**Kick-off: folding camera drone set**

Our retail customers want a small quadcopter camera drone with a hand controller, for beginners and travellers. It must fold into a daypack and show its picture on the user's own phone. We plan 100,000 sets a year, at an ex-works cost of no more than €28 a set.

**Aircraft**
- Take-off mass below 250 g, the registration limit in our main markets.
- Folded, it fits a case compartment of 150 × 110 × 70 mm. Removable items may lie beside it.
- 10 minutes of flight a charge, at no more than 30 W on average from a 3.7 V pack.
- Total lift at least 1.5 times its weight, also near the end of the charge.
- The user changes the pack without tools. It charges from a 5 V, 500 mA USB port through a micro-USB B lead.
- Live 720p picture. The view moves from level to straight down in flight, at about 60° a second.
- It holds its place indoors without satellites, and notices obstacles ahead, behind and on both sides.
- If it drifts into a flat wall from any direction, the rotors should not touch the wall.
- It survives a 1 m drop onto a wooden floor.
- 300 flights without a worn-out motor.

**Controller**
- Two thumb sticks, and buttons for power, take-off and camera.
- It holds phones 135 to 170 mm long and 7 to 10 mm thick, pressed with about 5 N.
- No wider than 160 mm when packed.
- It runs on throwaway cells that any shop sells.
- It should look like the remote of a larger camera drone.

Use is indoors, or outdoors in dry, calm weather. Processes and suppliers are open. Please come back with a layout, the main calculations and a list of what must be tested.

## Design

**What has to lift what**

I budget 150 g for the aircraft and 160 g for the controller, 310 g together, but size the rotors for 165 g in flight. That is about 41 g a rotor in a hover. At 1.5 times the weight each rotor must give 62 g on a tired cell.

A 102 mm rotor should give about 72 g at 3.5 V, an estimate good to perhaps 10%. Four of them allow 4 × 72 / 1.5 = 192 g, a tighter limit than the legal 250 g. A second cell in parallel would make it 165 + 31 = 196 g, past that limit, so I take one 1,600 mAh pouch. It holds 3.7 × 1.6 = 5.9 Wh, and ten minutes at 30 W take 5 Wh.

Small brushed motors cost less, but 300 flights are 50 hours and their brushes wear out long before that. I buy 1204 brushless outrunners and drive the rotors directly. At full throttle the blades ask about 6.8 mN·m at 11,700 rpm. A 5,000 rpm/V winding gives 1.9 mN·m per ampere, so it needs 11,700/5,000 + 3.6 A × 0.16 Ω = 2.9 V. The rail sags to about 3.2 V at 16 A. A 4,000 rpm/V winding would need 2.9 V for speed alone and at least 3.4 V in all, so it loses.

**Four arms in a 110 mm wide box**

The arms are 68 mm from hinge to rotor, with 19 mm motor pods. Laid end to end along one side, two arms take 2 × (68 + 9.5) = 155 mm, over the 150 allowed. Side by side, four pods and the 38 mm hull take 114 mm, over the 110. So the arms stack. The front hinges lie 38 mm above the floor and the rear ones 19 mm. A rear motor with its blade screws stands 11.1 mm above its arm's joint plane and a front arm hangs 6.5 mm below its own, which leaves 1.4 mm. The rear arms fold forward first, then the front arms fold rearward over them, each by 110°.

Rigid propellers turned along the folded arms would reach from 76 mm ahead of the body's origin to 84 mm behind it, 160 mm in all, and the hull leaves the lower pair little room to turn. The blades therefore swing on pivots 5 mm from the shaft and fold back over the arm. Hardened M1.6 shoulder screws seat on the steel bell before their heads can clamp the blade, leaving 0.14 mm of end play. Blades and guards are polypropylene, which bends in a knock; the hub is PA6.

Each arm turns on a post, half of it in each shell. An acetal horseshoe spring clicks into notches, open and folded, and presses the arm against its stop. I estimate 60 mN·m or more to let go, against 9 mN·m of peak motor reaction. In a nose-on or tail-on knock the arm can give way instead of breaking.

The arm is an open channel with a screwed cover, 10.9 mm deep together but only 5 mm at the neck, where it enters the body. A solid keel stiffens the neck, about 4.4 mm wide and 3.8 mm deep, so its section modulus is 4.4 × 3.8²/6 = 10.6 mm³. Full thrust of 0.78 N, taken 10% above my estimate, at 65 mm gives about 5 MPa, which is easy for any plastic here. In ABS, at 40 MPa, the neck would hold 6.5 N at the pod, only four times the aircraft's weight. So the arms are polycarbonate, which is tougher and at 60 MPa holds 10.6 × 60/65 = 9.8 N, six times the weight. A drop can exceed that too. Stopped by six times the weight, a 1 m fall takes a sixth of a metre or more, far beyond what an arm can bend. The necks must be deeper, sized by a drop calculation; that may cost height at the hinges.

**The view, and what it costs**

A stabilised gimbal means more motors, drivers and a sensor. At €28 for the set I choose tilt only, with a bought 1.7 g servo. Set directly on the tilt axis, with the camera kept central, it would need 26 + 2 × 15 = 56 mm, wider than the 51 mm chin. It lies behind the pod instead and drives it through moulded gears of 26 and 32 teeth. Ninety degrees at the camera are 111° at the servo, within its 120°. Its 15 mN·m become 18 mN·m at the pod, against about 0.5 mN·m for a 5 g pod even if its weight sat 10 mm off the axis.

A second camera in the belly watches the floor to hold position. A turret on the back carries an infrared emitter and receiver for each of the four sides, every one in its own chamber of an opaque cap. A bought Wi-Fi module takes both cameras.

**Power and wires**

The pack slides in from the rear over the flight board and locks with a sprung tongue moulded on its lid. Charger, USB socket and cell protection belong inside it, so a spare can charge by itself; the model has the socket's notch, but not the socket yet. The blade contacts are rated 20 A for a 16 A peak. A rib behind the contact block takes the push when the pack goes home.

Three 0.8 mm wires from each motor run through the arm's channel, round the hinge post and by a slack loop to the board; folding takes up 6 mm of the loop. Turret and video module have plugs and service loops, so the upper shell and the belly cover can stand clear while they are connected.

**A controller that is also a phone clamp**

A fixed cradle for a 170 mm phone is wider than the 160 mm limit. I let the two front grips swing out on 4 mm pins, up to 125°, each with a grooved TPE jaw. The case stays 140 mm wide.

Each grip has a torsion spring of 1.3 mm wire with 14.75 turns, about 96 N·mm per radian. Wound 45° when shut it gives 75 N·mm; wide open, 285 N·mm. The wire then sees 1.18 × 32 × 285/(π × 1.3³) = 1,560 MPa, with 1.18 for the coil's curvature. That is about three quarters of hard music wire's strength, so its life in openings must be worked out before release.

Two bought joystick modules and the switches of four face buttons and two shoulder buttons sit on one board. Three AAA cells supply 4.5 V. The twin antennas are there for the look; the working aerial is a wire inside.

**Making 100,000 sets**

At this volume every plastic piece is injection moulded. ABS serves for shells and covers, and polycarbonate for the arms, mostly with 1.1 to 1.5 mm walls and draft along the pull. The four arms share one family mould, which suits the cost aim. Many screw heads sit in moulded wells, and slides are kept for features such as the turret's eyes and the nose lamps' holes. The blade screws are cold headed, rolled and hardened. The boards are populated FR4.

Assembly starts with the lower shell, camera unit, flight board, hinge springs and finished arms. The motor wires are soldered while the board lies open. Then come the battery tray, belly cover and nose strip, and the upper shell with its turret. Six screws from below close the body: four up the hinge posts and two in the nose. Propellers, guards and pack go on last. A blade is changed with one screw. A motor takes longer: the body must be opened, the arm's cover taken off and the wires unsoldered.

**Check against the brief**

- Mass below 250 g: met. The parts add up to about 164 g, 14 g over my budget. The controller comes nearer 185 g than 160 g, which makes the set about 350 g.
- Folded size: met as drawn, about 129 × 96 × 62 mm with blades stowed and guards off. To be checked again with the deeper necks, which have 70 − 62 = 8 mm of height to grow into.
- 10 minutes, 30 W, 3.7 V: to be tested. I expect 7.3 A in a hover, or 27 W.
- Lift of 1.5 times the weight: to be tested; estimated at 4 × 72/164 = 1.76 on a low cell.
- Pack change: met, by hand; the tongue's barb needs 0.8 mm of bend. USB charging: not shown until socket and charger circuit are drawn. At 500 mA a charge takes over three hours.
- Tilt range: met as drawn, with 111° of the servo's 120°, if assembly centres the servo within 4°. Live 720p picture: to be tested; the camera gives 720p, but the radio link must carry it. Tilt speed: to be tested.
- Position hold and obstacle sensing: to be tested, also in sunlight, which can blind the infrared receivers.
- Wall contact: not shown yet, though the guards lead on every side. Narrow guards in line with the arms would let the blades lead by about 26 mm nose-on and 23 mm tail-on. So each guard is a 3 mm rod bowed round its rotor's outer quarter, from nose or tail to the side; a closed ring couldn't be pushed up past the arm. The rod's outside lies 57 + 1.5 = 58.5 mm from the shaft and the blade tips 51.1 mm, which keeps the wall about 7 mm off them. How far the rod gives when the aircraft drifts against a wall has to be worked out and tested: its inside is 4.4 mm from the tips. If it gives more, it must be thicker.
- 1 m drop: missed by the sum above; the arm necks are the weak spot. Stronger ones may add only about 9 g, since lift 10% under my estimate carries 4 × 65 / 1.5 = 173 g, and the hover must stay within 30 W. To be tested once they are stronger.
- 300 flights: to be tested, including the plastic-on-plastic hinges.
- Sticks and buttons: met.
- Phone range and 5 N: to be tested with phones at both ends of the range. One of about 152 mm gets 261 N·mm / 48 mm = 5.4 N. A longer one winds the springs further on a shorter lever, so its force must be worked out first.
- Controller width: met, 140 mm with the antennas upright.
- Shop-bought cells: met.
- Look of a larger remote: to be tested with buyers.
- €28: not costed, which must be done before release. Tilt without stabilisation, the shared arm mould and bought modules serve it.

I accept one more trade-off: the picture isn't stabilised. A drooping blade passes only about 1.2 mm over its arm. That stays open: start-up and hard landings must be tested, and if a blade strikes, the arm's cover has to be lower. 
Motor cut-off can't rely on firmware alone: if the processor hangs, blades may keep turning against someone's fingers. The flight board therefore carries a separate circuit, a watchdog chip and a current comparator for each motor, that switches off all four motors. It acts when the processor's pulse fails for 20 ms, or when a winding takes more than 4.5 A for 0.3 s. Full throttle needs 3.6 A. A rotor blocked in a hover would draw 2.1 V / 0.16 Ω = 13 A and is held at 5 A, so it trips the circuit; one blocked below some 3,400 rpm doesn't, and there the firmware must act. This gap remains until the separate circuit catches a slow stall too. The trip point has to be tested against full throttle. The model that follows still lacks the stronger necks, the USB socket with its charger circuit and a cut-off for slow stalls, and I can't release it until they are in.

design.py (build123d, millimetres) builds the pieces and their assembly, and ends with product, the parts list, where each made piece names the folder of its shop programs. Its other words: bodies: what moves as one, the first standing still; joins: how the copies of a body hold; joints: a tree, each at 0 in the pose drawn; stops: copies that meet at the end of a range; couples: gears, screws, belts and cables; followers: pushed along until they touch; springs: their two ends; cables: drawn only; order: each copy with the way it comes from, and how far; show: about six seconds of the product at work; beside: lies by the product; limbs: a latch, tab or flap that bends as part of its piece; yearly: how many are made in a year; spec: the ratings, loads, sizes and flows of such a product; drives: what moves each axis; tools: tool points with their payload; balances: it walks, flies, swims or balances. Part 1 of 3:

FILE: design.py
"""Folding brushless camera quadcopter with its hand controller. The nose points to -y, the aircraft's left is +x."""

import functools
import math

from build123d import *


# ---------------------------------------------------------------- shop sizes
DRAFT, SHUT_OFF = 1.0, 3  # on walls; on notches where the mould's halves meet
WALL, THIN, THICK = 1.2, 1.1, 1.5  # body, arms and small covers, controller
SCREW, PILOT, CLEAR, HEAD_ROOM = 1.7, 1.3, 1.9, 3.6  # tapping screw for plastics
BOSS, CUP = 3.8, 5.6  # round a pilot, round a sunk head
LAMP_HOLE, LAMP_RISE = 3.2, 2.2  # 3 mm (T-1) lamp; its axis above a board

# ---------------------------------------------------------------- arms and rotors
FRONT_HINGE, FRONT_SWEEP = (24, -35, 38), -25.5
REAR_HINGE, REAR_SWEEP = (23.5, 41.5, 19), 28.5
FOLD = 110
ARM_LENGTH, ARM_HALF, ARM_DEPTH, ARM_TOP = 68, 4.2, 6.5, 4.4
NECK_END, NECK_DEPTH, NECK_TOP = 11, 2, 3
ARM_SCREWS, ARM_SEAT, ARM_BRACES = (22, 50), -3.5, 3
KEEL_SIDES, KEEL_TOP = (-1.6, 2.8), 1.8  # the keel that stiffens the neck and stands up into the cover
BARREL_R, TRUNNION_D, TRUNNION_END, POST_D, POST_TOP, POST_CONE = 5.2, 7.2, -5.9, 4.2, 0.5, 3.3
LUG_R, LUG_BOTTOM, KNUCKLE_TOP, END_PLAY = 6.8, -7.2, 7.5, 0.15
WIRE_EXIT, WIRE_LANE = 15, 2.45  # half the angle that stays open behind the barrel, and the wires' place in the channel
DETENT_BORE, DETENT_WALL, DETENT_HEIGHT, DETENT_BUMP, DETENT_BITE, DETENT_ANGLE = 7.4, 1.35, 3.9, 1.2, 0.35, 105
DETENT_PRELOAD, NOTCH_LEAD = 0.08, 1  # each notch lies a degree past its stop, so that the bumps press the arm against it
POD_R, POD_DEPTH, MOTOR_SEAT = 9.5, 9, -2.9
LEG_RADIUS, LEG_ANGLE, LEG_TOP, LEG_FOOT = 7, -23, (3.3, 7.2), (2.6, 5)
BELL_D, BELL_BOTTOM, BELL_TOP, SHAFT_D = 16, -0.2, 6.3, 1.5
MOTOR_HOLES = 9  # M1.6 on a 9 mm circle
HUB_HEIGHT, PIVOT_RADIUS, PIVOT_D, EYE_D, EYE_HEIGHT, BLADE_PLAY = 1.4, 5, 2.5, 5, 2.2, 0.07
PIVOT_NECK, PIVOT_THREAD, RUN_OUT = HUB_HEIGHT + EYE_HEIGHT + 2 * BLADE_PLAY, 1.7, 0.4  # the screw's tip ends inside the bell, clear of the windings
BLADE_THICKNESS, PIVOT_HEAD, RECESS = 0.95, 4.4, (2.2, 0.5, 0.7)  # the pivot screw's cross: length, width, depth
# blade stations: distance from the pivot, chord, pitch angle, shift toward the leading edge, rise
BLADE = [(1.6, 3.2, 0, 0, 0), (4.5, 4.8, 9, 0, 0.1), (8, 9.6, 17, -0.2, 0.3), (13, 14.8, 20, -0.4, 0.4), (19, 16.4, 19, -0.4, 0.4),
         (27, 14.6, 17, 0, 0.4), (34, 11.8, 15, 0.2, 0.3), (40.5, 8.9, 13.5, 0, 0.2), (46, 6, 12.5, -0.6, 0)]
GUARD_ROD, GUARD_BOTTOM, COLLAR_TOP, CUFF_TOP, CUFF_HALF = 3, -11, -4.5, 1.8, 32
TONGUE_HALF, TONGUE_ROOT, HOOK = 1.8, -7.6, 0.6
# the guard's rail: out from the rotor's axis, half spread, height
GUARD_RAIL = [(6.2, 7.9, -9.4), (14, 17.6, -8.7), (22, 27.9, -7), (28.3, 36.2, -4.4), (32.7, 40.4, -2.4), (37.7, 41, -0.6), (42, 38.6, 0.9), (48.3, 30.2, 2.9), (53.7, 19, 3.8), (56.6, 6.5, 4)]
GUARD_TURN = (-45 - FRONT_SWEEP, 45 - REAR_SWEEP)  # of the left guards from their arms, front and rear: each looks out midway between nose or tail and side

# ---------------------------------------------------------------- body
RIM_Z, WAIST_Z = 39, 34  # the shells' seam at the nose and ahead of the tail
TAIL_Z = REAR_HINGE[2] + POST_TOP
WING_END, WAIST_END, TAIL_END, TAIL_TOP = -27.5, 29, 49, 43
HULL_HALF, HULL_FRONT, HULL_BOTTOM, BILGE = 19, -28.2, 10.5, 4.5
CHIN_Z = FRONT_HINGE[2] + LUG_BOTTOM
# plan of the hood's rim, as shares of its half width and of its length from the nose
HOOD_PLAN = [(0, 0), (0.27, 0.03), (0.54, 0.088), (0.76, 0.168), (0.9, 0.27), (0.985, 0.4), (1, 0.54), (0.94, 0.69), (0.78, 0.84), (0.48, 0.955), (0, 1)]
# contours: height, half width, nose, tail
HOOD = [(RIM_Z, 29.3, -69.5, 4), (41.5, 28.9, -67.8, 3.6), (43.6, 27.6, -63, 2.5), (45.2, 24.6, -55.5, 0), (46.1, 19.5, -46, -4), (46.4, 12, -37, -9)]
HOOD_ROOM = [(RIM_Z - 1, 28.2, -68.6, 3), (40.9, 27.8, -66.8, 2.5), (42.6, 26.8, -62.5, 1.6), (44, 24.2, -55.2, -0.5), (44.9, 19.3, -45.8, -4.2), (45.2, 12, -37, -9)]
CHIN = [(RIM_Z, 29.3, -69.5, 4), (36, 28.7, -68.8, 4), (33, 27.6, -67.3, 4), (CHIN_Z, 25.6, -64.6, 4)]
CHIN_ROOM = [(RIM_Z + 1, 28.2, -68.4, 3), (36.3, 27.5, -67.6, 3), (33.6, 26.5, -66.3, 3), (CHIN_Z + WALL, 25.2, -64.2, 3)]
# the raised back: y, half width and height of the shoulder, half width and height of the top's edge
SPINE = [(-52, 15.5, 42.5, 12.8, 45.9), (-38, 19, 43, 16, 47), (-22, 19.2, 43, 16, 47.3), (-6, 19.2, 41, 14.8, 46.7), (12, 19.1, 37.8, 13, 45), (32, 19, 35.6, 11, 42.4)]
SPINE_CROWN, SPINE_LEAN = 0.5, 0.9
VENT_COUNT, VENT_PITCH, VENT_WIDTH = 12, 2.2, 1.1
PAD_AT, PAD_SIZE = (11.3, 37), (7.4, 8.4)
STRIP_END, STRIP_Z, NOSE_LAMP, NOSE_SCREW = -53.5, 32.4, (18.4, -56.6, 35.8), (20.6, -46.5)
TURRET_Y, TURRET_Z, TURRET_NECK, TURRET_SEAM, TURRET_TOP = -23, 48, 22, 53.2, 60.5
TURRET_D, TURRET_FLATS, TURRET_LOBE, TURRET_RING = 28.4, 30.4, 11, (16.5, 6)
TURRET_SCREWS, TURRET_BOARD, TURRET_LAMP_R = [(4.6, 4.6), (-4.6, -4.6)], (24.6, 0.8), 8.4
TURRET_EYE, TURRET_WELL, TURRET_DOWEL = 2.7, 7.6, (7.6, 0)  # half the distance of a side's two eyes
TURRET_SEAT, SHELL_GATE = 45.9, (-4.6, 4.6)
FOOT_AT, SEAM_TABS = (10, 44), (-18, 4)
BELLY, BELLY_Z, BELLY_SCREWS = (12.5, -5, 40), 7, [(0, -8.2), (-5, 43)]  # half width, front, rear
BELLY_LENS_Y, VIDEO_Y, BUTTON_Y = 1.5, 19, 35
BOARD, BOARD_Z, BOARD_T = (16, -26, 45.5), 15.4, 1  # half width, front, rear
BOARD_SCREWS, TRAY_SEAT = [(side * 12.6, y) for y in (-0.5, 42) for side in (1, -1)], 1.5
BOARD_REST, BLOCK_DEPTH, BLOCK_STAY = (13.1, -22.5), 3.6, 2  # posts under the board's front; the contact block, and the width of the rib behind it
BARO_AT, FOAM, FOAM_FITTED, TAIL_LAMP_Y = (0, 38.2), (9.4, 4.2, 2), 1.45, 44
BATTERY, BATTERY_Z = (16.5, -18, 59), (22, 27.4, 35)  # half width, front, rear; bottom, seam, top
CELL, CELL_Y, THERMISTOR, THERMISTOR_AT = (30, 60, 9), 26.4, (3.6, 10, 0.5), (8.3, 3)  # 903060 pouch
CHARGE_BOARD, CHARGE_Z, USB_X = (15, -16.7, -6), 24.6, -9.5  # half width, front, rear
LATCH_ROOT, LATCH_BARB, LATCH_END, LATCH_HALF, LATCH_Z, LATCH_BITE, LATCH_BEND = 31, 45.6, 55.5, 4.5, (37.4, 39), 0.8, 5.2
PACK_VENTS = (9.4, -13, 3, 2.6)  # over and under the charger: middle, count, pitch
BATTERY_GUIDES, TRAY_HALF = (-9, 22), 16.3
BLADE_PITCH, BLOCK_FRONT = 3.5, BATTERY[1] - 0.1 - BLOCK_DEPTH  # of the battery's blade connector

# ---------------------------------------------------------------- camera
TILT_AT, TILT = (0, -55, 19.5), 90
POD_HALF, POD_HIGH, POD_FRONT, POD_CORNER, TILT_PIN = 13, 9.3, 10.6, 4.4, 4.4
POD_SCREWS = [(8.2, 4.2), (-8.2, -4.2)]
BEZEL, WINDOW = (25, 17.5, 2), [(-7, -5.4, 0.6), (9.6, -5.4, 1.5), (9.6, 5.6, 1.5), (-3.2, 5.6, 0.6)]
CHEEK_R, CHEEK_IN, CHEEK_OUT, BRACKET_BOTTOM = 10.3, 13.3, 17.4, 14
BRACKET_SCREWS, BRACKET_BOSS_TOP = [(15.3, -42), (-15.3, -42), (0, -49)], 36.1
MODULE, POD_TEETH, SERVO_TEETH, GEAR_WIDTH, GEAR_X, SERVO_ANGLE = 0.5, 32, 26, 2.2, 13.5, 11.5
SERVO_BODY, SPLINE_D = (15, 13.5, 6.2), 3
SERVO_NIP = 0.17  # the drafted ribs of the servo's pocket stand so far inside its outline at their roots, and just nip its inner end
GEAR_GATE, GATE_SINK = (3.8, 0), 0.6  # a dimple in each gear's inner face takes the gate's stub
WINDOW_GATE = (2, -6)  # the bezel's rebate has a notch for the stub of the window's gate
CENTRES = MODULE * (POD_TEETH + SERVO_TEETH) / 2
SERVO_AT = (POD_HALF, TILT_AT[1] + CENTRES * math.cos(math.radians(SERVO_ANGLE)), TILT_AT[2] + CENTRES * math.sin(math.radians(SERVO_ANGLE)))
CABLE_PORT, RIBBON, RIBBON_PORT = (-8, -37.5), 6, (0, -43.7)  # the servo's lead; the width and the way of the camera's flat cable

# ---------------------------------------------------------------- where the wires end on the boards
PHASE_X, PHASE_Y, PHASE_PITCH = 14.2, (-11.7, 27.7), 3.8  # three pads in a row for each motor, front and rear
TURRET_WIRES = [(x, y) for x in (1.35, -1.35) for y in (1.35, -1.35)]
TURRET_PLUG, SERVO_PLUG, LAMP_PLUG, VIDEO_PLUG, AERIAL_PAD = (7, -22.6), (-6.6, -22.6), (-12.9, -22.6), (4, 17.6), (-14.2, 13)
THERMISTOR_PADS = [(7.5, -7.4), (9.1, -7.4)]
CELL_PADS, RADIO_PADS, RADIO_AERIAL = [(12.4, -8.4), (-12.4, -8.4)], [(18, 12), (-18, -8)], (-12, 16.5)

# ---------------------------------------------------------------- controller (z = 0 is its face)
CASE_HALF, CASE_FAR, CASE_NEAR, CASE_NOTCH, CASE_KNEE = 70, 22.5, -31, -21.7, (29.9, 38.4)
CASE_SEAM, CASE_BOTTOM, PANEL_HALF, FACETS = -8, -42, 19.4, (4.35, 0.25)
STICK_AT, STICK_TILT, DOME_R, RING_D, STICK_TOP, KNOB_D = (49.5, -1, -8), 25, 13.5, 28.4, 34, 9.6
KEY_PLAY = 0.3  # behind each button's flange, so that no button holds its switch down
KEYS, KEY_D, KEY_TRAVEL, PILOT_LAMP = [(43, -22), (29, -13.7)], 8.6, 0.25, (24.4, 5.4)
SHOULDER_AT, SHOULDER_SIZE, SIDE_SWITCH = (48, -12.2), (13, 7.6), 7.4
RADIO_Z, RADIO_T = -17.1, 1.6  # the controller's board
CASE_SCREWS, RADIO_SCREW, PANEL_SCREW = [(62, -22.5), (39, 15)], (25, -3), (0, 10)
GRIP_PIVOT, GRIP_FRONT, GRIP_END, GRIP_Z, GRIP_ROUND, GRIP_SWING = (63, -37.6), -43.5, 69, (-1, -28, -44), 7, 125
GRIP_SCREWS, GRIP_LUG, GRIP_PIN, GRIP_PIN_Z = [(6.8, -37.3), (32.5, -35)], (7, 7), 4, (-40, -5)
GRIP_STOP = -55  # the heading, from its pin, of the square end of a shut grip's front wall, which is its stop when open
SPRING_WIRE, SPRING_R, SPRING_TURNS, SPRING_PITCH, SPRING_LEGS, SPRING_PRELOAD = 1.3, 3.15, 14.75, 1.35, (9.8, 18), 45  # the grips' torsion springs
SPRING_TOP = CASE_SEAM - GRIP_LUG[1] - 0.9
SPRING_DROP = SPRING_TURNS * SPRING_PITCH
JAW_AT, JAW_ANGLE, JAW_LENGTH, JAW_HALF, JAW_BACK = (25, -37.1), 69, 24.5, 7, (-3.2, -1.4)  # the phone's corner in a grip
JAW_FLANGE, JAW_RIBS, JAW_CROWN = 2.5, (3, 11, 20.2), 100
ANTENNA_AT, ANTENNA_ANGLE, ANTENNA_LENGTH, ANTENNA_WIDTH, ANTENNA_PIN, ANTENNA_LUG = (35.2, 29.5, -9.5), 60, 55, 10.4, 2.6, 7
FORK_DEPTH, ANTENNA_RIM = 5.6, 2  # the fork clears the lug, so that the paddle itself comes to rest on the case
BAY, BAY_BOTTOM, DOOR_SCREW_X = (24.2, -13.7, 19.1), -54, 30.5  # half length, near, far: three IEC LR03 cells
CELL_PITCH, JOYSTICK_TURNS, LEVER_D, BUZZER_AT = 10.7, (90, 0), 4, (52, -14)
CASE_AT, CASE_TURN = (-38, -344), -13.5

ACROSS = Plane.YZ  # outlines in (y, z), heights along x
AHEAD = Plane.XZ  # outlines in (x, z), heights along -y


# ================================================================ features
def polar(radius, angle):
    return radius * math.cos(math.radians(angle)), radius * math.sin(math.radians(angle))


def rect(x0, y0, x1, y1, r=0):
    return [(x0, y0, r), (x1, y0, r), (x1, y1, r), (x0, y1, r)]


def around(at, width, length, r=0):
    return rect(at[0] - width / 2, at[1] - length / 2, at[0] + width / 2, at[1] + length / 2, r)


def even(half):
    """A whole outline from its right half."""
    return [*half, *((-p[0], *p[1:]) for p in reversed(half))]


def outline(points, inset=0.0):
    """A closed wire through corners (x, y) or (x, y, radius), set in by inset."""
    corners = [Vector(p[0], p[1]) for p in points]
    turn = math.copysign(1, sum(a.cross(b).Z for a, b in zip(corners, corners[1:] + corners[:1])))
    ends = []
    for k, p in enumerate(corners):
        a, b = (p - corners[k - 1]).normalized(), (corners[(k + 1) % len(corners)] - p).normalized()
        p += Vector(-a.Y - b.Y, a.X + b.X) * (turn * inset / (1 + a.dot(b)))
        radius = points[k][2] if len(points[k]) > 2 else 0
        if radius:
            radius = max(radius - inset * math.copysign(1, turn * a.cross(b).Z), 0.3)
            half = math.acos(a.dot(b)) / 2
            ends.append((p - a * radius * math.tan(half), p + (b - a).normalized() * radius * (1 / math.cos(half) - 1), p + b * radius * math.tan(half)))
        else:
            ends.append((p,))
    edges = []
    for here, there in zip(ends, ends[1:] + ends[:1]):
        edges += [Edge.make_three_point_arc(*here)] if len(here) == 3 else []
        edges.append(Edge.make_line(here[-1], there[0]))
    return Wire(edges)


def slab(points, start, end, draft=DRAFT, inset=0.0, on=Plane.XY):
    """An outline extruded from height start to end; it narrows toward end by the draft."""
    face, way = Face(on.offset(start) * outline(points, inset)), on.z_dir * (end - start)
    if not draft:
        return Solid.extrude(face, way)
    return Solid.extrude_taper(face if face.normal_at().dot(way) > 0 else -face, way, draft)


def bar(points, start, end, on=Plane.XY, inset=0.0):
    """An outline extruded without draft."""
    return slab(points, start, end, 0, inset, on)


def peg(at, d, start, end, draft=0.6, on=Plane.XY):
    """A round boss or hole of diameter d at height start; it narrows toward end by the draft."""
    base = Plane(on.from_local_coords((at[0], at[1], start)), on.x_dir, on.z_dir * math.copysign(1, end - start))
    length = abs(end - start)
    if not draft:
        return Solid.make_cylinder(d / 2, length, base)
    return Solid.make_cone(d / 2, d / 2 - length * math.tan(math.radians(draft)), length, base)


def hole(at, d, start, end, on=Plane.XY):
    return peg(at, d, start, end, 0, on)


def pilot(at, mouth, floor):
    """A deep pilot hole for a tapping screw, with the draft that its pin needs."""
    return peg(at, PILOT + 0.06, mouth, floor)


def sector(inner, outer, first, last):
    """A wedge of a ring between two angles, as corners."""
    steps = [first + (last - first) * k / 4 for k in range(5)]
    return [*(polar(outer, a) for a in steps), *([polar(inner, last), polar(inner, first)] if inner else [(0, 0)])]


def turned(points, angle=360):
    """An outline (radius, z) revolved about z."""
    return Solid.revolve(Face(AHEAD * outline(points)), angle, Axis.Z)


def pair(*solids):
    """Features of the left side, and their mirror images."""
    return [*solids, *(s.mirror(Plane.YZ) for s in solids)]


def cut(*solids):
    add(list(solids), mode=Mode.SUBTRACT)


def keep(solid):
    add(solid, mode=Mode.INTERSECT)


def common(first, *others):
    """What several solids share."""
    with BuildPart() as part:
        add(first)
        for other in others:
            keep(other)
    return part.part


def seam_tab(at, inward, wall, height, depth=1.3, reach=2):
    """A rib on a shell's wall that runs on past the seam, with a lead-in, and lines the other shell up. at: on the outside of the seam."""
    face = wall + 0.08
    flank = [(wall / 2, 0.12), (face, 0.12), (face + 0.02, 0.7 - reach), (face + 0.4, -reach), (face + depth, -reach), (face + depth + 0.15, height), (wall / 2 + 0.2, height)]
    return Location(at, (0, 0, inward)) * common(bar(flank, -1, 1, AHEAD), slab(rect(0, -0.7, 5, 0.7), height, -reach, 0.6))


# ================================================================ arms
@functools.cache
def arm_half(inset, depth, neck, side):
    """The arm's beam below (side -1) or above (side 1) its seam."""
    plan = rect(0, -ARM_HALF, ARM_LENGTH - 6, ARM_HALF)
    if side < 0:
        flank = [(-1, 2), (-1, -neck), (NECK_END, -neck, 4), (NECK_END + 6, -depth, 4), (ARM_LENGTH, -depth), (ARM_LENGTH, 2)]
    else:
        flank = [(-1, -2), (-1, neck), (NECK_END - 0.5, neck, 3), (NECK_END + 3.5, depth, 3), (ARM_LENGTH - 14, depth, 2), (ARM_LENGTH - 10.5, 1.8), (ARM_LENGTH, 1.8), (ARM_LENGTH, -2)]
    section = even([(ARM_HALF + 0.6, -3 * side), (ARM_HALF + 0.6, side * (depth - 3.4)), (ARM_HALF - 1.7, side * depth, 2)])
    return common(slab(plan, 0, side * (depth + 1), 1.5, inset), bar(flank, -6, 6, AHEAD, inset), bar(section, -1, ARM_LENGTH, ACROSS, inset * 0.95))


def wire_window(bottom, top):
    """The barrel's open back: the wires leave by it, open or folded."""
    edge = 180 - FOLD / 2 - WIRE_EXIT
    return bar(sector(0, 8, edge, 360 - edge), bottom, top) - hole((0, 0), TRUNNION_D + 0.6, bottom, top)


@functools.cache
def arm(front):
    """An open channel from the hinge barrel to the motor pod; the hinge's axis is z, the seam z = 0."""
    pod = (ARM_LENGTH, 0)
    with BuildPart() as part:
        add([arm_half(0, ARM_DEPTH, NECK_DEPTH, -1), peg((0, 0), 2 * BARREL_R, 0, -NECK_DEPTH, DRAFT), peg(pod, 2 * POD_R, 0, -POD_DEPTH)])
        add([peg((0, 0), TRUNNION_D, -NECK_DEPTH, TRUNNION_END + 0.5), peg((0, 0), TRUNNION_D - 0.08, TRUNNION_END + 0.5, TRUNNION_END, 35)])
        cut(common(arm_half(THIN, ARM_DEPTH, NECK_DEPTH, -1), bar(rect(0, -5, ARM_LENGTH - POD_R - 0.6, 5), -9, 1)))
        cut(hole((0, 0), 2 * (BARREL_R - THIN), THIN - NECK_DEPTH, 1), wire_window(-NECK_DEPTH - 0.5, 1))
        # the neck is solid but for the wires' groove, and its keel runs from the post to the first screw
        side = 1 if front else -1
        add(slab(around((NECK_END - 2.9, side * 0.85), 7.8, 5.4), 0.5 - NECK_DEPTH, 0))
        near, far = (side * y for y in KEEL_SIDES)
        plan = [(0.5, near), (NECK_END + 1, near), (ARM_SCREWS[0] - 2.5, side * 0.2), (ARM_SCREWS[0] - 2.5, side * 1.8), (NECK_END + 1, far), (0.5, far)]
        keel = slab(plan[::side], -ARM_DEPTH, KEEL_TOP, 0.6, -0.08)
        add(common(keel, bar([(0, THIN - NECK_DEPTH - 0.3), (NECK_END, THIN - NECK_DEPTH - 0.3), (NECK_END + 6.4, 0.6 - ARM_DEPTH), (ARM_SCREWS[0], 0.6 - ARM_DEPTH), (ARM_SCREWS[0], -1),
                              (NECK_END + 4, KEEL_TOP), (0, KEEL_TOP)], -5, 5, AHEAD)))
        cut(peg((0, 0), POST_D + 0.17, TRUNNION_END - 0.1, THIN - NECK_DEPTH), peg((0, 0), POST_D + 0.8, TRUNNION_END, TRUNNION_END + 0.5, 40), peg((0, 0), POST_D + 0.5, KEEL_TOP, THIN - NECK_DEPTH))
        # detent notches, open and folded
        reach = TRUNNION_D / 2 + DETENT_BUMP - DETENT_BITE
        cut(*(peg(polar(reach, 180 + a + way * (FOLD / 2 + NOTCH_LEAD)), 2 * DETENT_BUMP + 0.05, TRUNNION_END - 0.1, -NECK_DEPTH) for a in (DETENT_ANGLE, -DETENT_ANGLE) for way in (1, -1)))
        # motor seat with its wire notch, and the hollow skirt below
        cut(peg(pod, 2 * (POD_R - THIN), 0, MOTOR_SEAT, DRAFT), peg(pod, 2 * (POD_R - THIN) - 0.2, -POD_DEPTH, MOTOR_SEAT - WALL, DRAFT))
        cut(slab(rect(ARM_LENGTH - POD_R - 2, -2.2, ARM_LENGTH - 7, 2.2), 0, MOTOR_SEAT))
        cut(hole(pod, 4.4, -6, 0), *(hole((ARM_LENGTH, side * MOTOR_HOLES / 2), 1.8, -6, 0) for side in (1, -1)))
        # sunk seats of the cover's screws, which tie the channel's walls together
        for x in ARM_SCREWS:
            add(common(slab(around((x, 0), CUP + 0.8, 2 * ARM_HALF), -ARM_DEPTH, ARM_SEAT + THIN), arm_half(THIN / 2, ARM_DEPTH, NECK_DEPTH, -1)))
            cut(peg((x, 0), HEAD_ROOM, -ARM_DEPTH, ARM_SEAT), hole((x, 0), CLEAR, -ARM_DEPTH, 0))
        # a zigzag of ribs below the wires keeps the channel from twisting
        first, pitch = ARM_SCREWS[0] + CUP / 2, (ARM_SCREWS[1] - ARM_SCREWS[0] - CUP) / ARM_BRACES
        for k in range(ARM_BRACES):
            brace = Pos(first + (k + 0.5) * pitch, 0) * Rot(0, 0, 42 * (-1) ** k) * slab(around((0, 0), 12, THIN), -ARM_DEPTH, ARM_SEAT + THIN - 0.2, 0.6)
            add(common(brace, arm_half(THIN / 2, ARM_DEPTH, NECK_DEPTH, -1)))
        # two ribs that flank the guard's cuff
        turn = GUARD_TURN[0 if front else 1]
        add([Pos(*pod) * Rot(0, 0, turn + side * (CUFF_HALF + 4.2)) * slab(around((POD_R, 0), 1.8, 1.2), 0, COLLAR_TOP + 0.3) for side in (1, -1)])
        if front:
            stance = Pos(*pod) * Rot(0, 0, LEG_ANGLE) * Pos(LEG_RADIUS, 0)
            levels = [(MOTOR_SEAT - 0.6, (LEG_TOP[0] + 0.15, LEG_TOP[1] + 0.2)), (-POD_DEPTH, LEG_TOP), (-FRONT_HINGE[2], LEG_FOOT)]
            add(Solid.make_loft([stance * Pos(0, 0, z) * outline(around((0, 0), *size, 1.2)) for z, size in levels], ruled=True))
    return part.part


def make_front_arm_left():
    return arm(True)


def make_front_arm_right():
    with BuildPart() as part:
        add(arm(True))
        mirror(about=Plane.XZ, mode=Mode.REPLACE)
    return part.part


def make_rear_arm_left():
    return arm(False)


def make_rear_arm_right():
    with BuildPart() as part:
        add(arm(False))
        mirror(about=Plane.XZ, mode=Mode.REPLACE)
    return part.part


def make_arm_cover():
    """The raised lid of the wire channel; its eye is the hinge's upper bearing."""
    with BuildPart() as part:
        add([arm_half(0, ARM_TOP, NECK_TOP, 1), peg((0, 0), 2 * BARREL_R, 0, NECK_TOP, DRAFT)])
        cut(arm_half(THIN, ARM_TOP, NECK_TOP, 1), hole((0, 0), 2 * (BARREL_R - THIN), -1, NECK_TOP - THIN))
        cut(peg((0, 0), POST_D + 0.8, NECK_TOP, NECK_TOP - 0.5, 40))
        cut(hole((0, 0), POST_D + 0.1, -1, ARM_TOP), wire_window(-1, NECK_TOP - THIN), hole((ARM_LENGTH, 0), 2 * POD_R + 0.2, -1, ARM_TOP))
        for x in ARM_SCREWS:
            add(peg((x, 0), BOSS - 0.2, ARM_TOP - 0.6, ARM_SEAT + THIN))
            cut(hole((x, 0), PILOT, ARM_SEAT, ARM_TOP - 1.2))
    return part.part


def make_hinge_detent():
    """A horseshoe spring round the trunnion, drawn free; its two round bumps press into the notches."""
    outer = DETENT_BORE / 2 + DETENT_WALL
    with BuildPart() as part:
        with BuildSketch():
            Circle(outer + 1)
            Circle(DETENT_BORE / 2, mode=Mode.SUBTRACT)
            with Locations(*(polar(TRUNNION_D / 2 + DETENT_BUMP - DETENT_BITE - DETENT_PRELOAD, side * DETENT_ANGLE) for side in (1, -1))):
                Circle(DETENT_BUMP)
            Circle(outer, mode=Mode.INTERSECT)
            Polygon(*sector(0, 8, DETENT_ANGLE + 15, 345 - DETENT_ANGLE), align=None, mode=Mode.SUBTRACT)
            with Locations((outer, 0)):
                Rectangle(2.2, 2.15)  # key
        extrude(amount=DETENT_HEIGHT)
    return part.part


def guard_rail():
    """The middle line of the guard's loop."""
    points = [*((r, y, z) for r, y, z in GUARD_RAIL), *((r, -y, z) for r, y, z in reversed(GUARD_RAIL))]
    return Edge.make_spline([Vector(p) for p in points])


def hook_way():
    """The strip of the collar's bore that lies under the hook, and tapers the other way."""
    return common(peg((0, 0), 2 * POD_R + 0.38, GUARD_BOTTOM, 0.7), slab(rect(POD_R - 1.5, -TONGUE_HALF - 0.6, POD_R + 0.7, TONGUE_HALF + 0.6), GUARD_BOTTOM, 0.7))


def make_guard():
    """A collar that is pushed up over the motor pod's taper, a cuff whose tongue hooks over the pod's rim, and a loop bowed round the rotor's outer quarter."""
    outer = POD_R + 1.7
    with BuildPart() as part:
        add(turned([(5, GUARD_BOTTOM), (outer + 0.9, GUARD_BOTTOM), (outer + 0.9, GUARD_BOTTOM + 2.8), (outer, GUARD_BOTTOM + 3.4), (outer - 0.1, COLLAR_TOP), (5, COLLAR_TOP)]))
        rail = guard_rail()
        add(Solid.sweep(Face(Wire.make_circle(GUARD_ROD / 2, Plane(rail @ 0, z_dir=rail % 0))), Wire([rail])))
        cuff = [(POD_R - 0.2, COLLAR_TOP - 1), (outer - 0.4, COLLAR_TOP - 1), (outer - 0.55, CUFF_TOP), (POD_R + 0.3, CUFF_TOP), (POD_R - 0.2, 0)]
        add(common(Rot(0, 0, -60) * turned(cuff, 120), slab(sector(0, 14, -CUFF_HALF, CUFF_HALF), COLLAR_TOP - 1, 2, 3)))
        cut(peg((0, 0), 2 * POD_R + 0.14, 2, GUARD_BOTTOM), bar(sector(0, 14, 131, 229), -ARM_DEPTH - 0.05, COLLAR_TOP + 0.5))  # with the arm's notch
        cut(hook_way())
        # the hook slopes both ways: about 8 N pull the guard off
        add(Rot(0, 0, -14) * turned([(POD_R + 0.6, -0.2), (POD_R + 0.25, -0.2), (POD_R - HOOK, 0.55), (POD_R - HOOK, 0.9), (POD_R + 0.1, CUFF_TOP), (POD_R + 0.6, CUFF_TOP)], 28))
        cut(*(slab(around((POD_R + 1, side * (TONGUE_HALF + 0.6)), 6, 1.3), 2, TONGUE_ROOT + 0.2, 0.6) for side in (1, -1)))
    return part.part


def blade_section(x, chord, pitch, shift, rise):
    """Leading edge, middle and trailing edge of the camber line at one station."""
    (dy, dz), z = polar(chord / 2, pitch), EYE_HEIGHT / 2 + rise
    return Vector(x, shift + dy, z + dz), Vector(x, shift, z + 0.004 * chord**2), Vector(x, shift - dy, z - dz)


def make_blade_ccw():
    """A cambered, twisted blade that turns anticlockwise; it points along x from its pivot."""
    sections = []
    for station in BLADE:
        lead, middle, trail = blade_section(*station)
        edge, body = Vector(0, 0, 0.41), Vector(0, 0, (BLADE_THICKNESS + 0.9 * max(0, 1 - station[0] / 14)) / 2)
        sections.append(Wire([Edge.make_three_point_arc(lead + edge, middle + body, trail + edge), Edge.make_line(trail + edge, trail - edge),
                              Edge.make_three_point_arc(trail - edge, middle - body, lead - edge), Edge.make_line(lead - edge, lead + edge)]))
    with BuildPart() as part:
        with BuildSketch():
            Circle(EYE_D / 2)
        extrude(amount=EYE_HEIGHT)
        add(Solid.make_loft(sections))
        Hole((PIVOT_D + 0.1) / 2)
    return part.part


def make_blade_cw():
    with BuildPart() as part:
        add(make_blade_ccw())
        mirror(about=Plane.XZ, mode=Mode.REPLACE)
    return part.part


def make_propeller_hub():
    """The bar on the bell on which both blades swing; the shaft and the screws' shoulders pass through it."""
    with BuildPart() as part:
        with BuildSketch():
            SlotCenterToCenter(2 * PIVOT_RADIUS, EYE_D)
            Circle((SHAFT_D + 0.2) / 2, mode=Mode.SUBTRACT)
            with GridLocations(2 * PIVOT_RADIUS, 0, 2, 1):
                Circle((PIVOT_D + 0.1) / 2, mode=Mode.SUBTRACT)
        extrude(amount=HUB_HEIGHT)
    return part.part


def make_blade_screw():
    """Hardened M1.6 shoulder screw; z = 0 is the shoulder, which seats on the steel bell before the head can clamp the blade."""
    neck, head = PIVOT_NECK, PIVOT_HEAD / 2
    with BuildPart() as part:
        with BuildSketch(Plane.XZ):
            Polygon((0, -PIVOT_THREAD), (0.8, -PIVOT_THREAD), (0.8, 0), (PIVOT_D / 2, 0), (PIVOT_D / 2, neck), (head, neck), (head, neck + 0.6), (head - 0.5, neck + 1.1), (0, neck + 1.1), align=None)
        revolve(axis=Axis.Z)
        with BuildSketch(Plane.XY.offset(neck + 1.1)):
            Rectangle(*RECESS[:2])
            Rectangle(*RECESS[:2], rotation=90)
        extrude(amount=-RECESS[2], mode=Mode.SUBTRACT)
    return part.part


def make_motor_stator():
    """1204 outrunner, with a stator 12 across and 4 high: base, bearing tube and nine wound teeth. z = 0 is the pod's rim."""
    with BuildPart() as part:
        add(turned([(SHAFT_D / 2 + 0.02, MOTOR_SEAT), (6.6, MOTOR_SEAT), (6.6, MOTOR_SEAT + 2.2), (2.7, MOTOR_SEAT + 2.2), (2.7, 3.8), (SHAFT_D / 2 + 0.02, 3.8),
                    (SHAFT_D / 2 + 0.02, 1.8), (1.7, 1.8), (1.7, MOTOR_SEAT + 2), (SHAFT_D / 2 + 0.02, MOTOR_SEAT + 2)]))
        with Locations((0, 0, 1.8)):
            with PolarLocations(4.2, 9):
                Box(3.4, 1.1, 4)
                Box(2.2, 2.1, 4.5)  # winding
            with PolarLocations(5.8, 9):
                Box(0.6, 3.2, 4)
        cut(*(hole((0, side * MOTOR_HOLES / 2), 1.6, MOTOR_SEAT, MOTOR_SEAT + 2.2) for side in (1, -1)))
    return part.part


def make_motor_rotor():
    """Steel bell with twelve magnets, its shaft and the clip below the base."""
    radius = BELL_D / 2
    with BuildPart() as part:
        add(turned([(0, MOTOR_SEAT - 1.1), (1.5, MOTOR_SEAT - 1.1), (1.5, MOTOR_SEAT - 0.05), (SHAFT_D / 2, MOTOR_SEAT - 0.05), (SHAFT_D / 2, 3.85), (1.5, 3.85), (1.5, 4.2),
                    (radius - 0.6, 4.2), (radius - 0.6, BELL_BOTTOM), (radius, BELL_BOTTOM), (radius, BELL_TOP, 0.9), (SHAFT_D / 2, BELL_TOP), (SHAFT_D / 2, BELL_TOP + 1.3), (0, BELL_TOP + 1.3)]))
        with Locations((0, 0, 1.8)):
            with PolarLocations(7, 12):
                Box(1, 2.9, 4)
        cut(*(hole((side * PIVOT_RADIUS, 0), 1.6, 4, BELL_TOP) for side in (1, -1)), *(hole(polar(5, a), 2.6, 4, BELL_TOP) for a in (60, 120, 240, 300)))
        cut(*(hole((side * PIVOT_RADIUS, 0), 1.7, BELL_TOP - RUN_OUT, BELL_TOP) for side in (1, -1)))  # the tapped holes' mouths take the screws' run-out
    return part.part


# ================================================================ body skin
def contours(rows):
    """A smooth solid through plan contours of the hood's shape."""
    plan = [*HOOD_PLAN, *((-u, v) for u, v in reversed(HOOD_PLAN[1:-1]))]
    steps = [0.0]
    for a, b in zip(plan[10:] + plan[:10], plan[11:] + plan[:11]):
        steps.append(steps[-1] + math.hypot(a[0] - b[0], 2.5 * (a[1] - b[1])))
    return Solid.make_loft([Wire([Edge.make_spline([Vector(u * half, nose + v * (tail - nose), z) for u, v in plan[10:] + plan[:10]], periodic=True, parameters=steps)])
                            for z, half, nose, tail in rows])


def blend(outer, room, depth):
    """The contours at a depth inside the wall."""
    return [tuple(a + (b - a) * depth / WALL for a, b in zip(*rows)) for rows in zip(outer, room)]


def spine(inset=0.0):
    """The raised back, with its two facets and the sloping front that carries the vent."""
    sections = []
    for k, (y, shoulder, low, edge, high) in enumerate(SPINE):
        lean = SPINE_LEAN if k == 0 else 0
        y += inset * (1.3 if k == 0 else 1 if k == len(SPINE) - 1 else 0)
        half = [(shoulder + 0.025 * (low - 33) - inset, 33 - inset), (shoulder - inset, low - 0.35 * inset), (edge - 0.45 * inset, high - inset)]
        p = [Vector(x, y + lean * (z - high), z) for x, z in even(half)]
        crown = Vector(0, y + lean * (SPINE_CROWN - inset), high + SPINE_CROWN - inset)
        sections.append(Wire([Edge.make_three_point_arc(p[2], crown, p[3]), *(Edge.make_line(p[a], p[b]) for a, b in ((3, 4), (4, 5), (5, 0), (0, 1), (1, 2)))]))
    return Solid.make_loft(sections)


def seam_height(y):
    """The seam falls along the waist."""
    return RIM_Z + (WAIST_Z - RIM_Z) * max(y + 8, 0) / (WAIST_END + 7)


def seam_side(side):
    """All that lies above (1) or below (-1) the shells' seam."""
    return bar([(-110, RIM_Z), (-8, RIM_Z), (WAIST_END - 1, WAIST_Z), (WAIST_END, TAIL_Z), (110, TAIL_Z), (110, 30 + 70 * side), (-110, 30 + 70 * side)], -80, 80, ACROSS)


def tail_block(inset=0.0):
    """The upper shell's tail: an arch over the battery."""
    arch = even([(HULL_HALF + 0.7, TAIL_Z - 3), (HULL_HALF + 0.3, 37.2, 6), (15.6, TAIL_TOP, 3)])
    return common(bar(arch, -TAIL_END - 1, -WAIST_END + 3, AHEAD, inset),
                  bar([(WAIST_END - 2.5, TAIL_Z - 3), (WAIST_END - 1.9, 35), (WAIST_END + 3.5, TAIL_TOP + 2), (TAIL_END - 3.6, TAIL_TOP + 2), (TAIL_END - 0.6, 38), (TAIL_END + 0.1, TAIL_Z - 3)], -30, 30, ACROSS, inset))


def knuckle_plan():
    x, y, _ = REAR_HINGE
    return [(15, y - 9.5), (x + LUG_R, y - LUG_R + 0.9, LUG_R - 0.4), (x + LUG_R, y + LUG_R + 3.2, 4.6), (15, y + LUG_R)]


def knuckle(inset=0.0):
    """The rounded cap over a rear hinge."""
    top = REAR_HINGE[2] + KNUCKLE_TOP
    levels = [(TAIL_Z - inset, inset), (top - 1.8 - inset * 0.4, inset + 0.15), (top - inset, inset * 0.6 + 1.6)]
    x, y, _ = REAR_HINGE
    shoulder = [(15 + inset, y - 7 + inset), (HULL_HALF + 0.8 - inset, y - 5 + inset, 1.5), (HULL_HALF + 0.8 - inset, y + 4.5 - inset, 1.5), (15 + inset, y + 4.5 - inset)]
    return Solid.make_loft([*(Pos(0, 0, z) * outline(knuckle_plan(), d) for z, d in levels), Pos(0, 0, top + 2.6 - inset) * outline(shoulder)], ruled=True)


def hinge_frames():
    """Each left hinge, with x along the middle of the arm's swing."""
    return Location(FRONT_HINGE, (0, 0, FRONT_SWEEP + FOLD / 2)), Location(REAR_HINGE, (0, 0, REAR_SWEEP - FOLD / 2))


def swing_room(start, end, grow=0.0):
    """What the barrel and the neck sweep out of a shell; the notch's two sides are the arm's stops."""
    side, reach = ARM_HALF + 0.02 + abs(start) * math.tan(math.radians(DRAFT)) + grow, 15
    corner = lambda way, along: tuple(Vector(along, way * side).rotate(Axis.Z, way * FOLD / 2))[:2]
    fan = [corner(-1, 0), corner(-1, reach), (reach + 5, 0), corner(1, reach), corner(1, 0)]
    return slab(fan, start, end) + peg((0, 0), 2 * (BARREL_R + grow) + 0.6, start, end, DRAFT)


def buttresses(start, end):
    """The blocks behind the two sides of a hinge's notch."""
    blocks = [Rot(0, 0, way * FOLD / 2) * slab(around((5.4, way * (ARM_HALF + 1.5)), 7.6, 3.2), start, end, 0.6) for way in (1, -1)]
    return [block - peg((0, 0), 2 * BARREL_R + 0.9, end * 1.1 - start * 0.1, start) for block in blocks]


def wing_relief():
    """Room under the hood's wing for the folded front arm."""
    return slab(rect(HULL_HALF + 0.6, WING_END, 45, 20), RIM_Z - 8, FRONT_HINGE[2] + ARM_TOP + 0.3)


@functools.cache
def upper_skin():
    with BuildPart() as part:
        add(contours(HOOD))
        cut(*pair(wing_relief()))
        add(common(spine(), seam_side(1)))
        add([common(tail_block(), seam_side(1)), *pair(knuckle())])
    return part.part


@functools.cache
def upper_room(wall=WALL):
    with BuildPart() as part:
        add(common(contours(blend(HOOD, HOOD_ROOM, wall)), slab(rect(-40, -80, 40, WING_END - wall), RIM_Z - 2, 50)))
        add(spine(wall))
        add([tail_block(wall), *pair(knuckle(wall))])
        add(slab(rect(-HULL_HALF + wall + 0.1, WAIST_END - 4, HULL_HALF - wall - 0.1, WAIST_END + 6), TAIL_Z - 1, 36))
    return part.part


def hull(inset=0.0):
    """The lower body: upright sides, a bevelled bilge and a floor that rises to the camera bracket."""
    section = even([(HULL_HALF + 0.2, RIM_Z + 3), (HULL_HALF - 0.4, HULL_BOTTOM + BILGE, 3), (HULL_HALF - BILGE, HULL_BOTTOM, 3)])
    flank = [(HULL_FRONT - 0.2, RIM_Z + 3), (HULL_FRONT + 0.1, BRACKET_BOTTOM - 1, 2), (-22, HULL_BOTTOM - 1), (TAIL_END - 1.6, HULL_BOTTOM - 1), (TAIL_END - 0.1, 14), (TAIL_END + 0.4, RIM_Z + 3)]
    return common(bar(section, -TAIL_END - 2, -HULL_FRONT + 2, AHEAD, inset), bar(flank, -30, 30, ACROSS, inset))


def rear_lug(inset=0.0):
    return slab(knuckle_plan(), TAIL_Z + inset, REAR_HINGE[2] + LUG_BOTTOM + min(inset, THIN), DRAFT, inset * 0.9)


@functools.cache
def lower_skin():
    with BuildPart() as part:
        add(common(contours(CHIN), slab(rect(-40, -80, 40, WING_END), RIM_Z, CHIN_Z - 1)))
        add([common(hull(), seam_side(-1)), *pair(rear_lug(), peg(FRONT_HINGE, 2 * LUG_R, FRONT_HINGE[2] - NECK_DEPTH - END_PLAY, CHIN_Z, DRAFT))])
    return part.part


@functools.cache
def lower_room(wall=WALL):
    lug = wall * THIN / WALL
    with BuildPart() as part:
        add(common(contours(blend(CHIN, CHIN_ROOM, wall)), slab(rect(-40, -80, 40, WING_END - wall), RIM_Z + 1, CHIN_Z - 1)))
        add([hull(wall), *pair(rear_lug(wall), peg(FRONT_HINGE, 2 * (LUG_R - lug) + 0.1, RIM_Z, CHIN_Z + lug))])
        add(slab(rect(-HULL_HALF + wall + 0.2, HULL_FRONT - 3, HULL_HALF - wall - 0.2, HULL_FRONT + 3), RIM_Z + 1, CHIN_Z + wall))
    return part.part


def battery_mouth(grow=0.0):
    """The tunnel's mouth, with a notch for the latch's tongue."""
    half, tongue = BATTERY[0] + 1.05 + grow, LATCH_HALF + 0.8 + grow
    return (slab(rect(-half, TAIL_END - 4.6, half, TAIL_END + 3), TAIL_Z - 1, BATTERY_Z[2] + 0.3 + grow, SHUT_OFF)
            + slab(rect(-tongue, TAIL_END - 4.2, tongue, TAIL_END + 2.6), BATTERY_Z[2], LATCH_Z[1] + 0.3 + grow, SHUT_OFF))


def nose_vents():
    first = -VENT_PITCH * (VENT_COUNT - 1) / 2
    return [slab(around((first + k * VENT_PITCH, SPINE[0][0] + 0.3), VENT_WIDTH + 0.1, 3.2), 48, 42.5) for k in range(VENT_COUNT)]


def side_vents():
    """Three slanting gills in each facet, ahead of the tail's arch."""
    return pair(*(slab([(14.4, y - 3), (17.6 - 0.5 * k, y - 0.6 * k), (17.6 - 0.5 * k, y + 1.5 - 0.6 * k), (14.4, y - 1.5)], 45, 35, 0.6) for k, y in enumerate((26, 23, 20))))


def make_upper_shell():
    x, y = NOSE_SCREW
    rail = [(-14, BATTERY_Z[2] + 3), (-9, BATTERY_Z[2] + 0.3), (TAIL_END - 4, BATTERY_Z[2] + 0.3), (TAIL_END - 4, 42.3), (30, 42.3), (12, 44.6), (-6, 46.3), (-14, 46.7)]
    with BuildPart() as part:
        add([upper_skin(), peg((0, TURRET_Y), TURRET_NECK + 1.4, 46.5, TURRET_Z, 15), slab(rect(-13, TAIL_END - 7, 13, TAIL_END - 3.2, 1), TAIL_TOP - 0.5, TAIL_TOP + 0.9, 15)])
        cut(upper_room())
        front, rear = hinge_frames()
        for frame, seam, wall in ((front, RIM_Z, contours(blend(HOOD, HOOD_ROOM, WALL / 2)) & bar(rect(0, -80, 40, WING_END - 0.5), 0, 60)),
                                  (rear, TAIL_Z, knuckle(WALL / 2) & bar(rect(HULL_HALF - 0.4, 0, 40, 80), 0, 60))):
            add(pair(*(s for block in buttresses(9, seam - frame.position.Z) for s in common(frame * block, wall).solids())))
        cut(*pair(*(frame * swing_room(-NECK_DEPTH, NECK_TOP + END_PLAY) for frame in hinge_frames())))
        # the hinge posts' upper halves, each with a cone that centres it in the lower half and a thrust ring, and the nose bosses
        post = peg((0, 0), POST_D + 0.1, 9, POST_TOP) + peg((0, 0), POST_CONE - 0.04, POST_TOP, 0, 45) + (peg((0, 0), 8.8, 9, NECK_TOP + END_PLAY) - peg((0, 0), 6.6, 0, 10))
        roof = contours(blend(HOOD, HOOD_ROOM, WALL / 2)) + bar(rect(15, -50, 27, -30), CHIN_Z, RIM_Z + 0.5)
        add(pair(*common(front * post, roof).solids(), *common(rear * post, knuckle(WALL / 2)).solids(), common(peg((x, y), BOSS + 0.2, 46, STRIP_Z + THIN), roof)))
        # turret seat and the rails over the battery
        add([*(peg((a, b + TURRET_Y), CUP, 47, TURRET_SEAT) for a, b in TURRET_SCREWS), *pair(common(bar(rail, 6, 9, ACROSS), slab(rect(6.8, -15, 8.2, TAIL_END), 47, BATTERY_Z[2], 0.6)))])
        # the seam's tabs, and the face that the battery's latch catches on
        add(pair(*(common(seam_tab((HULL_HALF + 0.12, y, seam_height(y)), 180, WALL, 7), spine(WALL / 2)) for y in SEAM_TABS)))
        catch = [(LATCH_BARB + 0.2, LATCH_Z[1] + 0.3), (LATCH_BARB + 1.6, LATCH_Z[1] + 0.3), (LATCH_BARB + 0.6, TAIL_TOP - 1), (LATCH_BARB + 0.17, TAIL_TOP - 1)]
        add(bar(catch, -LATCH_HALF - 0.3, LATCH_HALF + 0.3, ACROSS))
        cut(*pair(front * pilot((0, 0), 0, 5.4), rear * pilot((0, 0), 0, 5.4), pilot((x, y), STRIP_Z + 1, 41), hole(PAD_AT, 2.1, TAIL_TOP - 3, TAIL_TOP + 1)),
            *(hole((a, b + TURRET_Y), CLEAR, 44, 49) for a, b in TURRET_SCREWS), hole((0, TURRET_Y), 6.4, 44, 49), *pair(hole((TURRET_DOWEL[0], TURRET_Y + TURRET_DOWEL[1]), 2.1, 44, 49)))
        # the sunk field between the tail pads keeps its wall
        field = rect(-6.5, PAD_AT[1] - 2.5, 6.5, PAD_AT[1] + 3.5, 1)
        add(slab(field, TAIL_TOP - 0.6, TAIL_TOP - WALL - 0.3, inset=-0.8))
        cut(battery_mouth(), *nose_vents(), *side_vents(), slab(field, TAIL_TOP + 1, TAIL_TOP - 0.3))
    return part.part

def strip_zone(gap=0.0):
    return slab(rect(-35, -80, 35, STRIP_END + 0.2 + gap), RIM_Z + 1, STRIP_Z, SHUT_OFF)


def belly_opening():
    half, front, rear = BELLY
    return rect(-half + 2.1, front + 1.4, half - 2.1, rear - 1.4, 2)


def make_lower_shell():
    floor = LUG_BOTTOM + THIN
    at_hinges = lambda *solids: pair(*(frame * s for frame in hinge_frames() for s in solids))
    with BuildPart() as part:
        add(lower_skin())
        cut(lower_room())
        front, rear = hinge_frames()
        for frame, seam in ((front, RIM_Z), (rear, TAIL_Z)):
            add(pair(*(s for block in buttresses(floor - 0.3, seam - frame.position.Z) for s in common(frame * block, lower_room(WALL / 2)).solids())))
        cut(strip_zone(0.1), *at_hinges(swing_room(4, -NECK_DEPTH - END_PLAY)))
        # hinge posts, and the seats and pegs of the detents' keys
        cut(*at_hinges(bar(around((-5.6, 0), 2, 3), floor, floor + 1)))
        add(at_hinges(peg((0, 0), POST_D + 0.05, floor - 0.3, POST_TOP), *(slab(around((-6.15, side * 1.9), 1.7, 1.6), floor - 0.3, floor + 2.6, 0.6) for side in (1, -1))))
        # nose screws' seats, hats over the bracket's bosses, board posts, belly bosses and tail feet
        add([*pair(peg(NOSE_SCREW, BOSS + 0.6, CHIN_Z + 0.6, STRIP_Z), slab(around(FOOT_AT, 3.2, 5.4, 1), HULL_BOTTOM + 0.6, 0, 2)),
             *(peg(at, BOSS + 2.4, CHIN_Z + 0.6, BRACKET_BOSS_TOP + WALL) for at in BRACKET_SCREWS),
             *(peg(at, BOSS + 0.2, HULL_BOTTOM + 0.7, BOARD_Z) for at in BOARD_SCREWS), *(peg(at, BOSS + 0.2, HULL_BOTTOM + 0.6, BOARD_Z - 0.3) for at in BELLY_SCREWS)])
        # round ribs that lead the battery onto its blades; two more keep it off the aerial, which stands between them
        guide = lambda side, y: common(peg((side * (BATTERY[0] + 2), y), 3.8, HULL_BOTTOM + 1, BATTERY_Z[1] + 2), hull(WALL / 2))
        add([*(guide(side, y) for y in BATTERY_GUIDES for side in (1, -1)), *(guide(-1, AERIAL_PAD[1] + way * 2.6) for way in (1, -1))])
        # posts under the board's front, one with a peg, and the rib that takes the battery's push off the contact block
        stay = slab(rect(-BLOCK_STAY / 2, HULL_FRONT, BLOCK_STAY / 2, BLOCK_FRONT + 0.05, 0.6), HULL_BOTTOM, CHIN_Z - 1, 0.55)
        add([*(common(s, hull(WALL / 2)) for s in (stay, *pair(peg(BOARD_REST, 3, HULL_BOTTOM, BOARD_Z)))), peg(BOARD_REST, 1.85, BOARD_Z, BOARD_Z + 1.6, 4)])
        cut(*at_hinges(peg((0, 0), CLEAR + 0.15, 1, LUG_BOTTOM - 1), peg((0, 0), POST_CONE, POST_TOP, -0.3, 45)), *pair(hole(NOSE_SCREW, CLEAR, CHIN_Z - 1, RIM_Z)),
            *(s for at in BRACKET_SCREWS for s in (peg(at, BOSS + 0.2, CHIN_Z - 0.5, BRACKET_BOSS_TOP), hole(at, CLEAR, CHIN_Z, RIM_Z))),
            *(hole(at, PILOT, HULL_BOTTOM + 0.9, BOARD_Z) for at in BOARD_SCREWS), *(hole(at, PILOT, HULL_BOTTOM - 1, BOARD_Z) for at in BELLY_SCREWS))
        # cable ports, belly opening and the tail lamp's notch
        cut(bar(around(CABLE_PORT, 8, 6, 1.5), CHIN_Z - 1, CHIN_Z + 2), bar(around(RIBBON_PORT, RIBBON + 2, 2.4, 0.6), CHIN_Z - 1, CHIN_Z + 2), bar(belly_opening(), HULL_BOTTOM - 1, HULL_BOTTOM + 2),
            slab(around((0, TAIL_END), LAMP_HOLE + 1, 5), TAIL_Z + 1, BOARD_Z + BOARD_T + 0.2))
    return part.part


def lamp_bores():
    """The lamps' holes in the nose strip, each with a reflector cone."""
    x, y, z = NOSE_LAMP
    return pair(hole((x, z), LAMP_HOLE, -y, -y + 3, AHEAD) + peg((x, z), 8.7, -y + 25, -y + 2.5, 7, AHEAD))


def make_nose_strip():
    """The silver band round the nose, with two lamp seats; its ears lie on the nose screws' posts."""
    x, y, z = NOSE_LAMP
    sx, sy = NOSE_SCREW
    with BuildPart() as part:
        add(contours(CHIN))
        keep(strip_zone())
        seats = pair(slab(rect(x - 2.7, -70, x + 9, y, 0.5), STRIP_Z - 1, RIM_Z + 2))
        cut(contours(CHIN_ROOM).cut(*seats))
        # ears, and a rebate for each lamp's flange
        add(pair(bar([(x - 2.6, y - 1), (x - 0.4, y - 1), (x + 0.6, STRIP_END), (sx + 2, sy - 1, 1), (sx + 2, sy + 2.2, 1), (sx - 2, sy + 2.2, 1), (x - 2.6, sy - 4, 1)], STRIP_Z, STRIP_Z + THIN)))
        cut(*pair(hole(NOSE_SCREW, CLEAR, STRIP_Z - 1, RIM_Z), bar([(x - 2, z - 2, 1.9), (x + 2, z - 2, 1.9), (x + 2.1, RIM_Z + 1), (x - 2.1, RIM_Z + 1)], -y, -y - 3, AHEAD)), *lamp_bores())
    return part.part


def make_tail_pad():
    with BuildPart() as part:
        add(slab(around((0, 0), *PAD_SIZE, 2.4), 0, 1.1, 25))
        add(hole((0, 0), 2, 0, -1.8))  # peg
    return part.part


def make_belly_cover():
    """A vented tray for the video module, the downward camera and the power button."""
    half, front, rear = BELLY
    plan, floor = rect(-half, front, half, rear, 3.5), BELLY_Z + THIN
    with BuildPart() as part:
        add(slab(plan, HULL_BOTTOM, BELLY_Z, 12))
        add([bar(around((x, y + way), 5.4, 7.4, 2.2), HULL_BOTTOM - 2, HULL_BOTTOM) for (x, y), way in zip(BELLY_SCREWS, (1, -1))])
        cut(slab(plan, HULL_BOTTOM, floor, 12, THIN))
        add([bar(around((0, BELLY_LENS_Y), 10.6, 10.6), floor - 0.2, floor + 1.6), *pair(bar(around((8, VIDEO_Y), 1.2, 20), floor - 0.2, floor + 0.6))])
        cut(bar(around((0, BELLY_LENS_Y), 8.2, 8.2), floor, HULL_BOTTOM + 1))
        with Locations((0, BELLY_LENS_Y, floor), (0, BUTTON_Y, floor)):
            Hole(2.4)
        with Locations(*((*at, HULL_BOTTOM) for at in BELLY_SCREWS)):
            Hole(CLEAR / 2)
        with BuildSketch(Plane.XY.offset(BELLY_Z)):
            with Locations((0, VIDEO_Y)):
                with GridLocations(2.6, 10, 5, 2):
                    SlotOverall(8, 1.2, 90)
        extrude(amount=THIN, mode=Mode.SUBTRACT)
    return part.part


def make_power_button():
    """Trapped by its flange between the belly cover and the switch."""
    with BuildPart() as part:
        with BuildSketch(Plane.XZ):
            Polygon((0, -THIN - 0.5), (2.2, -THIN - 0.5), (2.2, KEY_PLAY), (3.1, KEY_PLAY), (3.1, KEY_PLAY + 1), (1.1, KEY_PLAY + 1), (1, BOARD_Z - BELLY_Z - THIN - 2), (0, BOARD_Z - BELLY_Z - THIN - 2), align=None)
        revolve(axis=Axis.Z)
    return part.part


# ================================================================ turret
def turret_head(start, end, inset=0.0):
    """Round, with a flat-faced lobe toward each side."""
    lobe = around((0, 0), TURRET_FLATS, TURRET_LOBE, 1.8)
    return peg((0, 0), TURRET_D - 2 * inset, start, end, 1.5).fuse(*(Rot(0, 0, a) * slab(lobe, start, end, 1.5, inset) for a in (0, 90)))


def make_turret_base():
    with BuildPart() as part:
        add([turret_head(TURRET_SEAM, TURRET_SEAM - THIN), peg((0, 0), TURRET_NECK + 0.2, TURRET_SEAM - THIN, TURRET_Z, 1.5)])
        cut(peg((0, 0), TURRET_NECK - 2 * THIN, TURRET_SEAM, TURRET_Z + THIN, 1.5), hole((0, 0), 6.4, TURRET_Z, TURRET_SEAM))
        cut(hole(SHELL_GATE, 4, TURRET_Z, TURRET_SEAM))  # room for the stub of the upper shell's sprue
        # two dowels that enter the shell, and a lip in each lobe that centres board and cap
        add(pair(peg(TURRET_DOWEL, 2.04, TURRET_Z + 0.2, TURRET_Z - 1.2, 5)))
        lip = slab(rect(-4.25, TURRET_BOARD[0] / 2 + 0.1, 4.25, TURRET_FLATS / 2 - THIN - 0.08, 0.7), TURRET_SEAM, TURRET_SEAM + 0.75, 8)
        add([Rot(0, 0, 90 * k) * lip for k in range(4)])
        for at in TURRET_SCREWS:
            add(peg(at, BOSS + 0.2, TURRET_Z + 0.5, TURRET_SEAM))
            cut(hole(at, CLEAR, TURRET_Z, TURRET_TOP))
    return part.part


def turret_eyes():
    """The two eyes of the side that looks along x."""
    z = TURRET_SEAM + TURRET_BOARD[1] + LAMP_RISE
    return [hole((side * TURRET_EYE, z), LAMP_HOLE - 0.2, TURRET_FLATS / 2 - THIN - 0.8, TURRET_FLATS + 2, ACROSS) for side in (1, -1)]
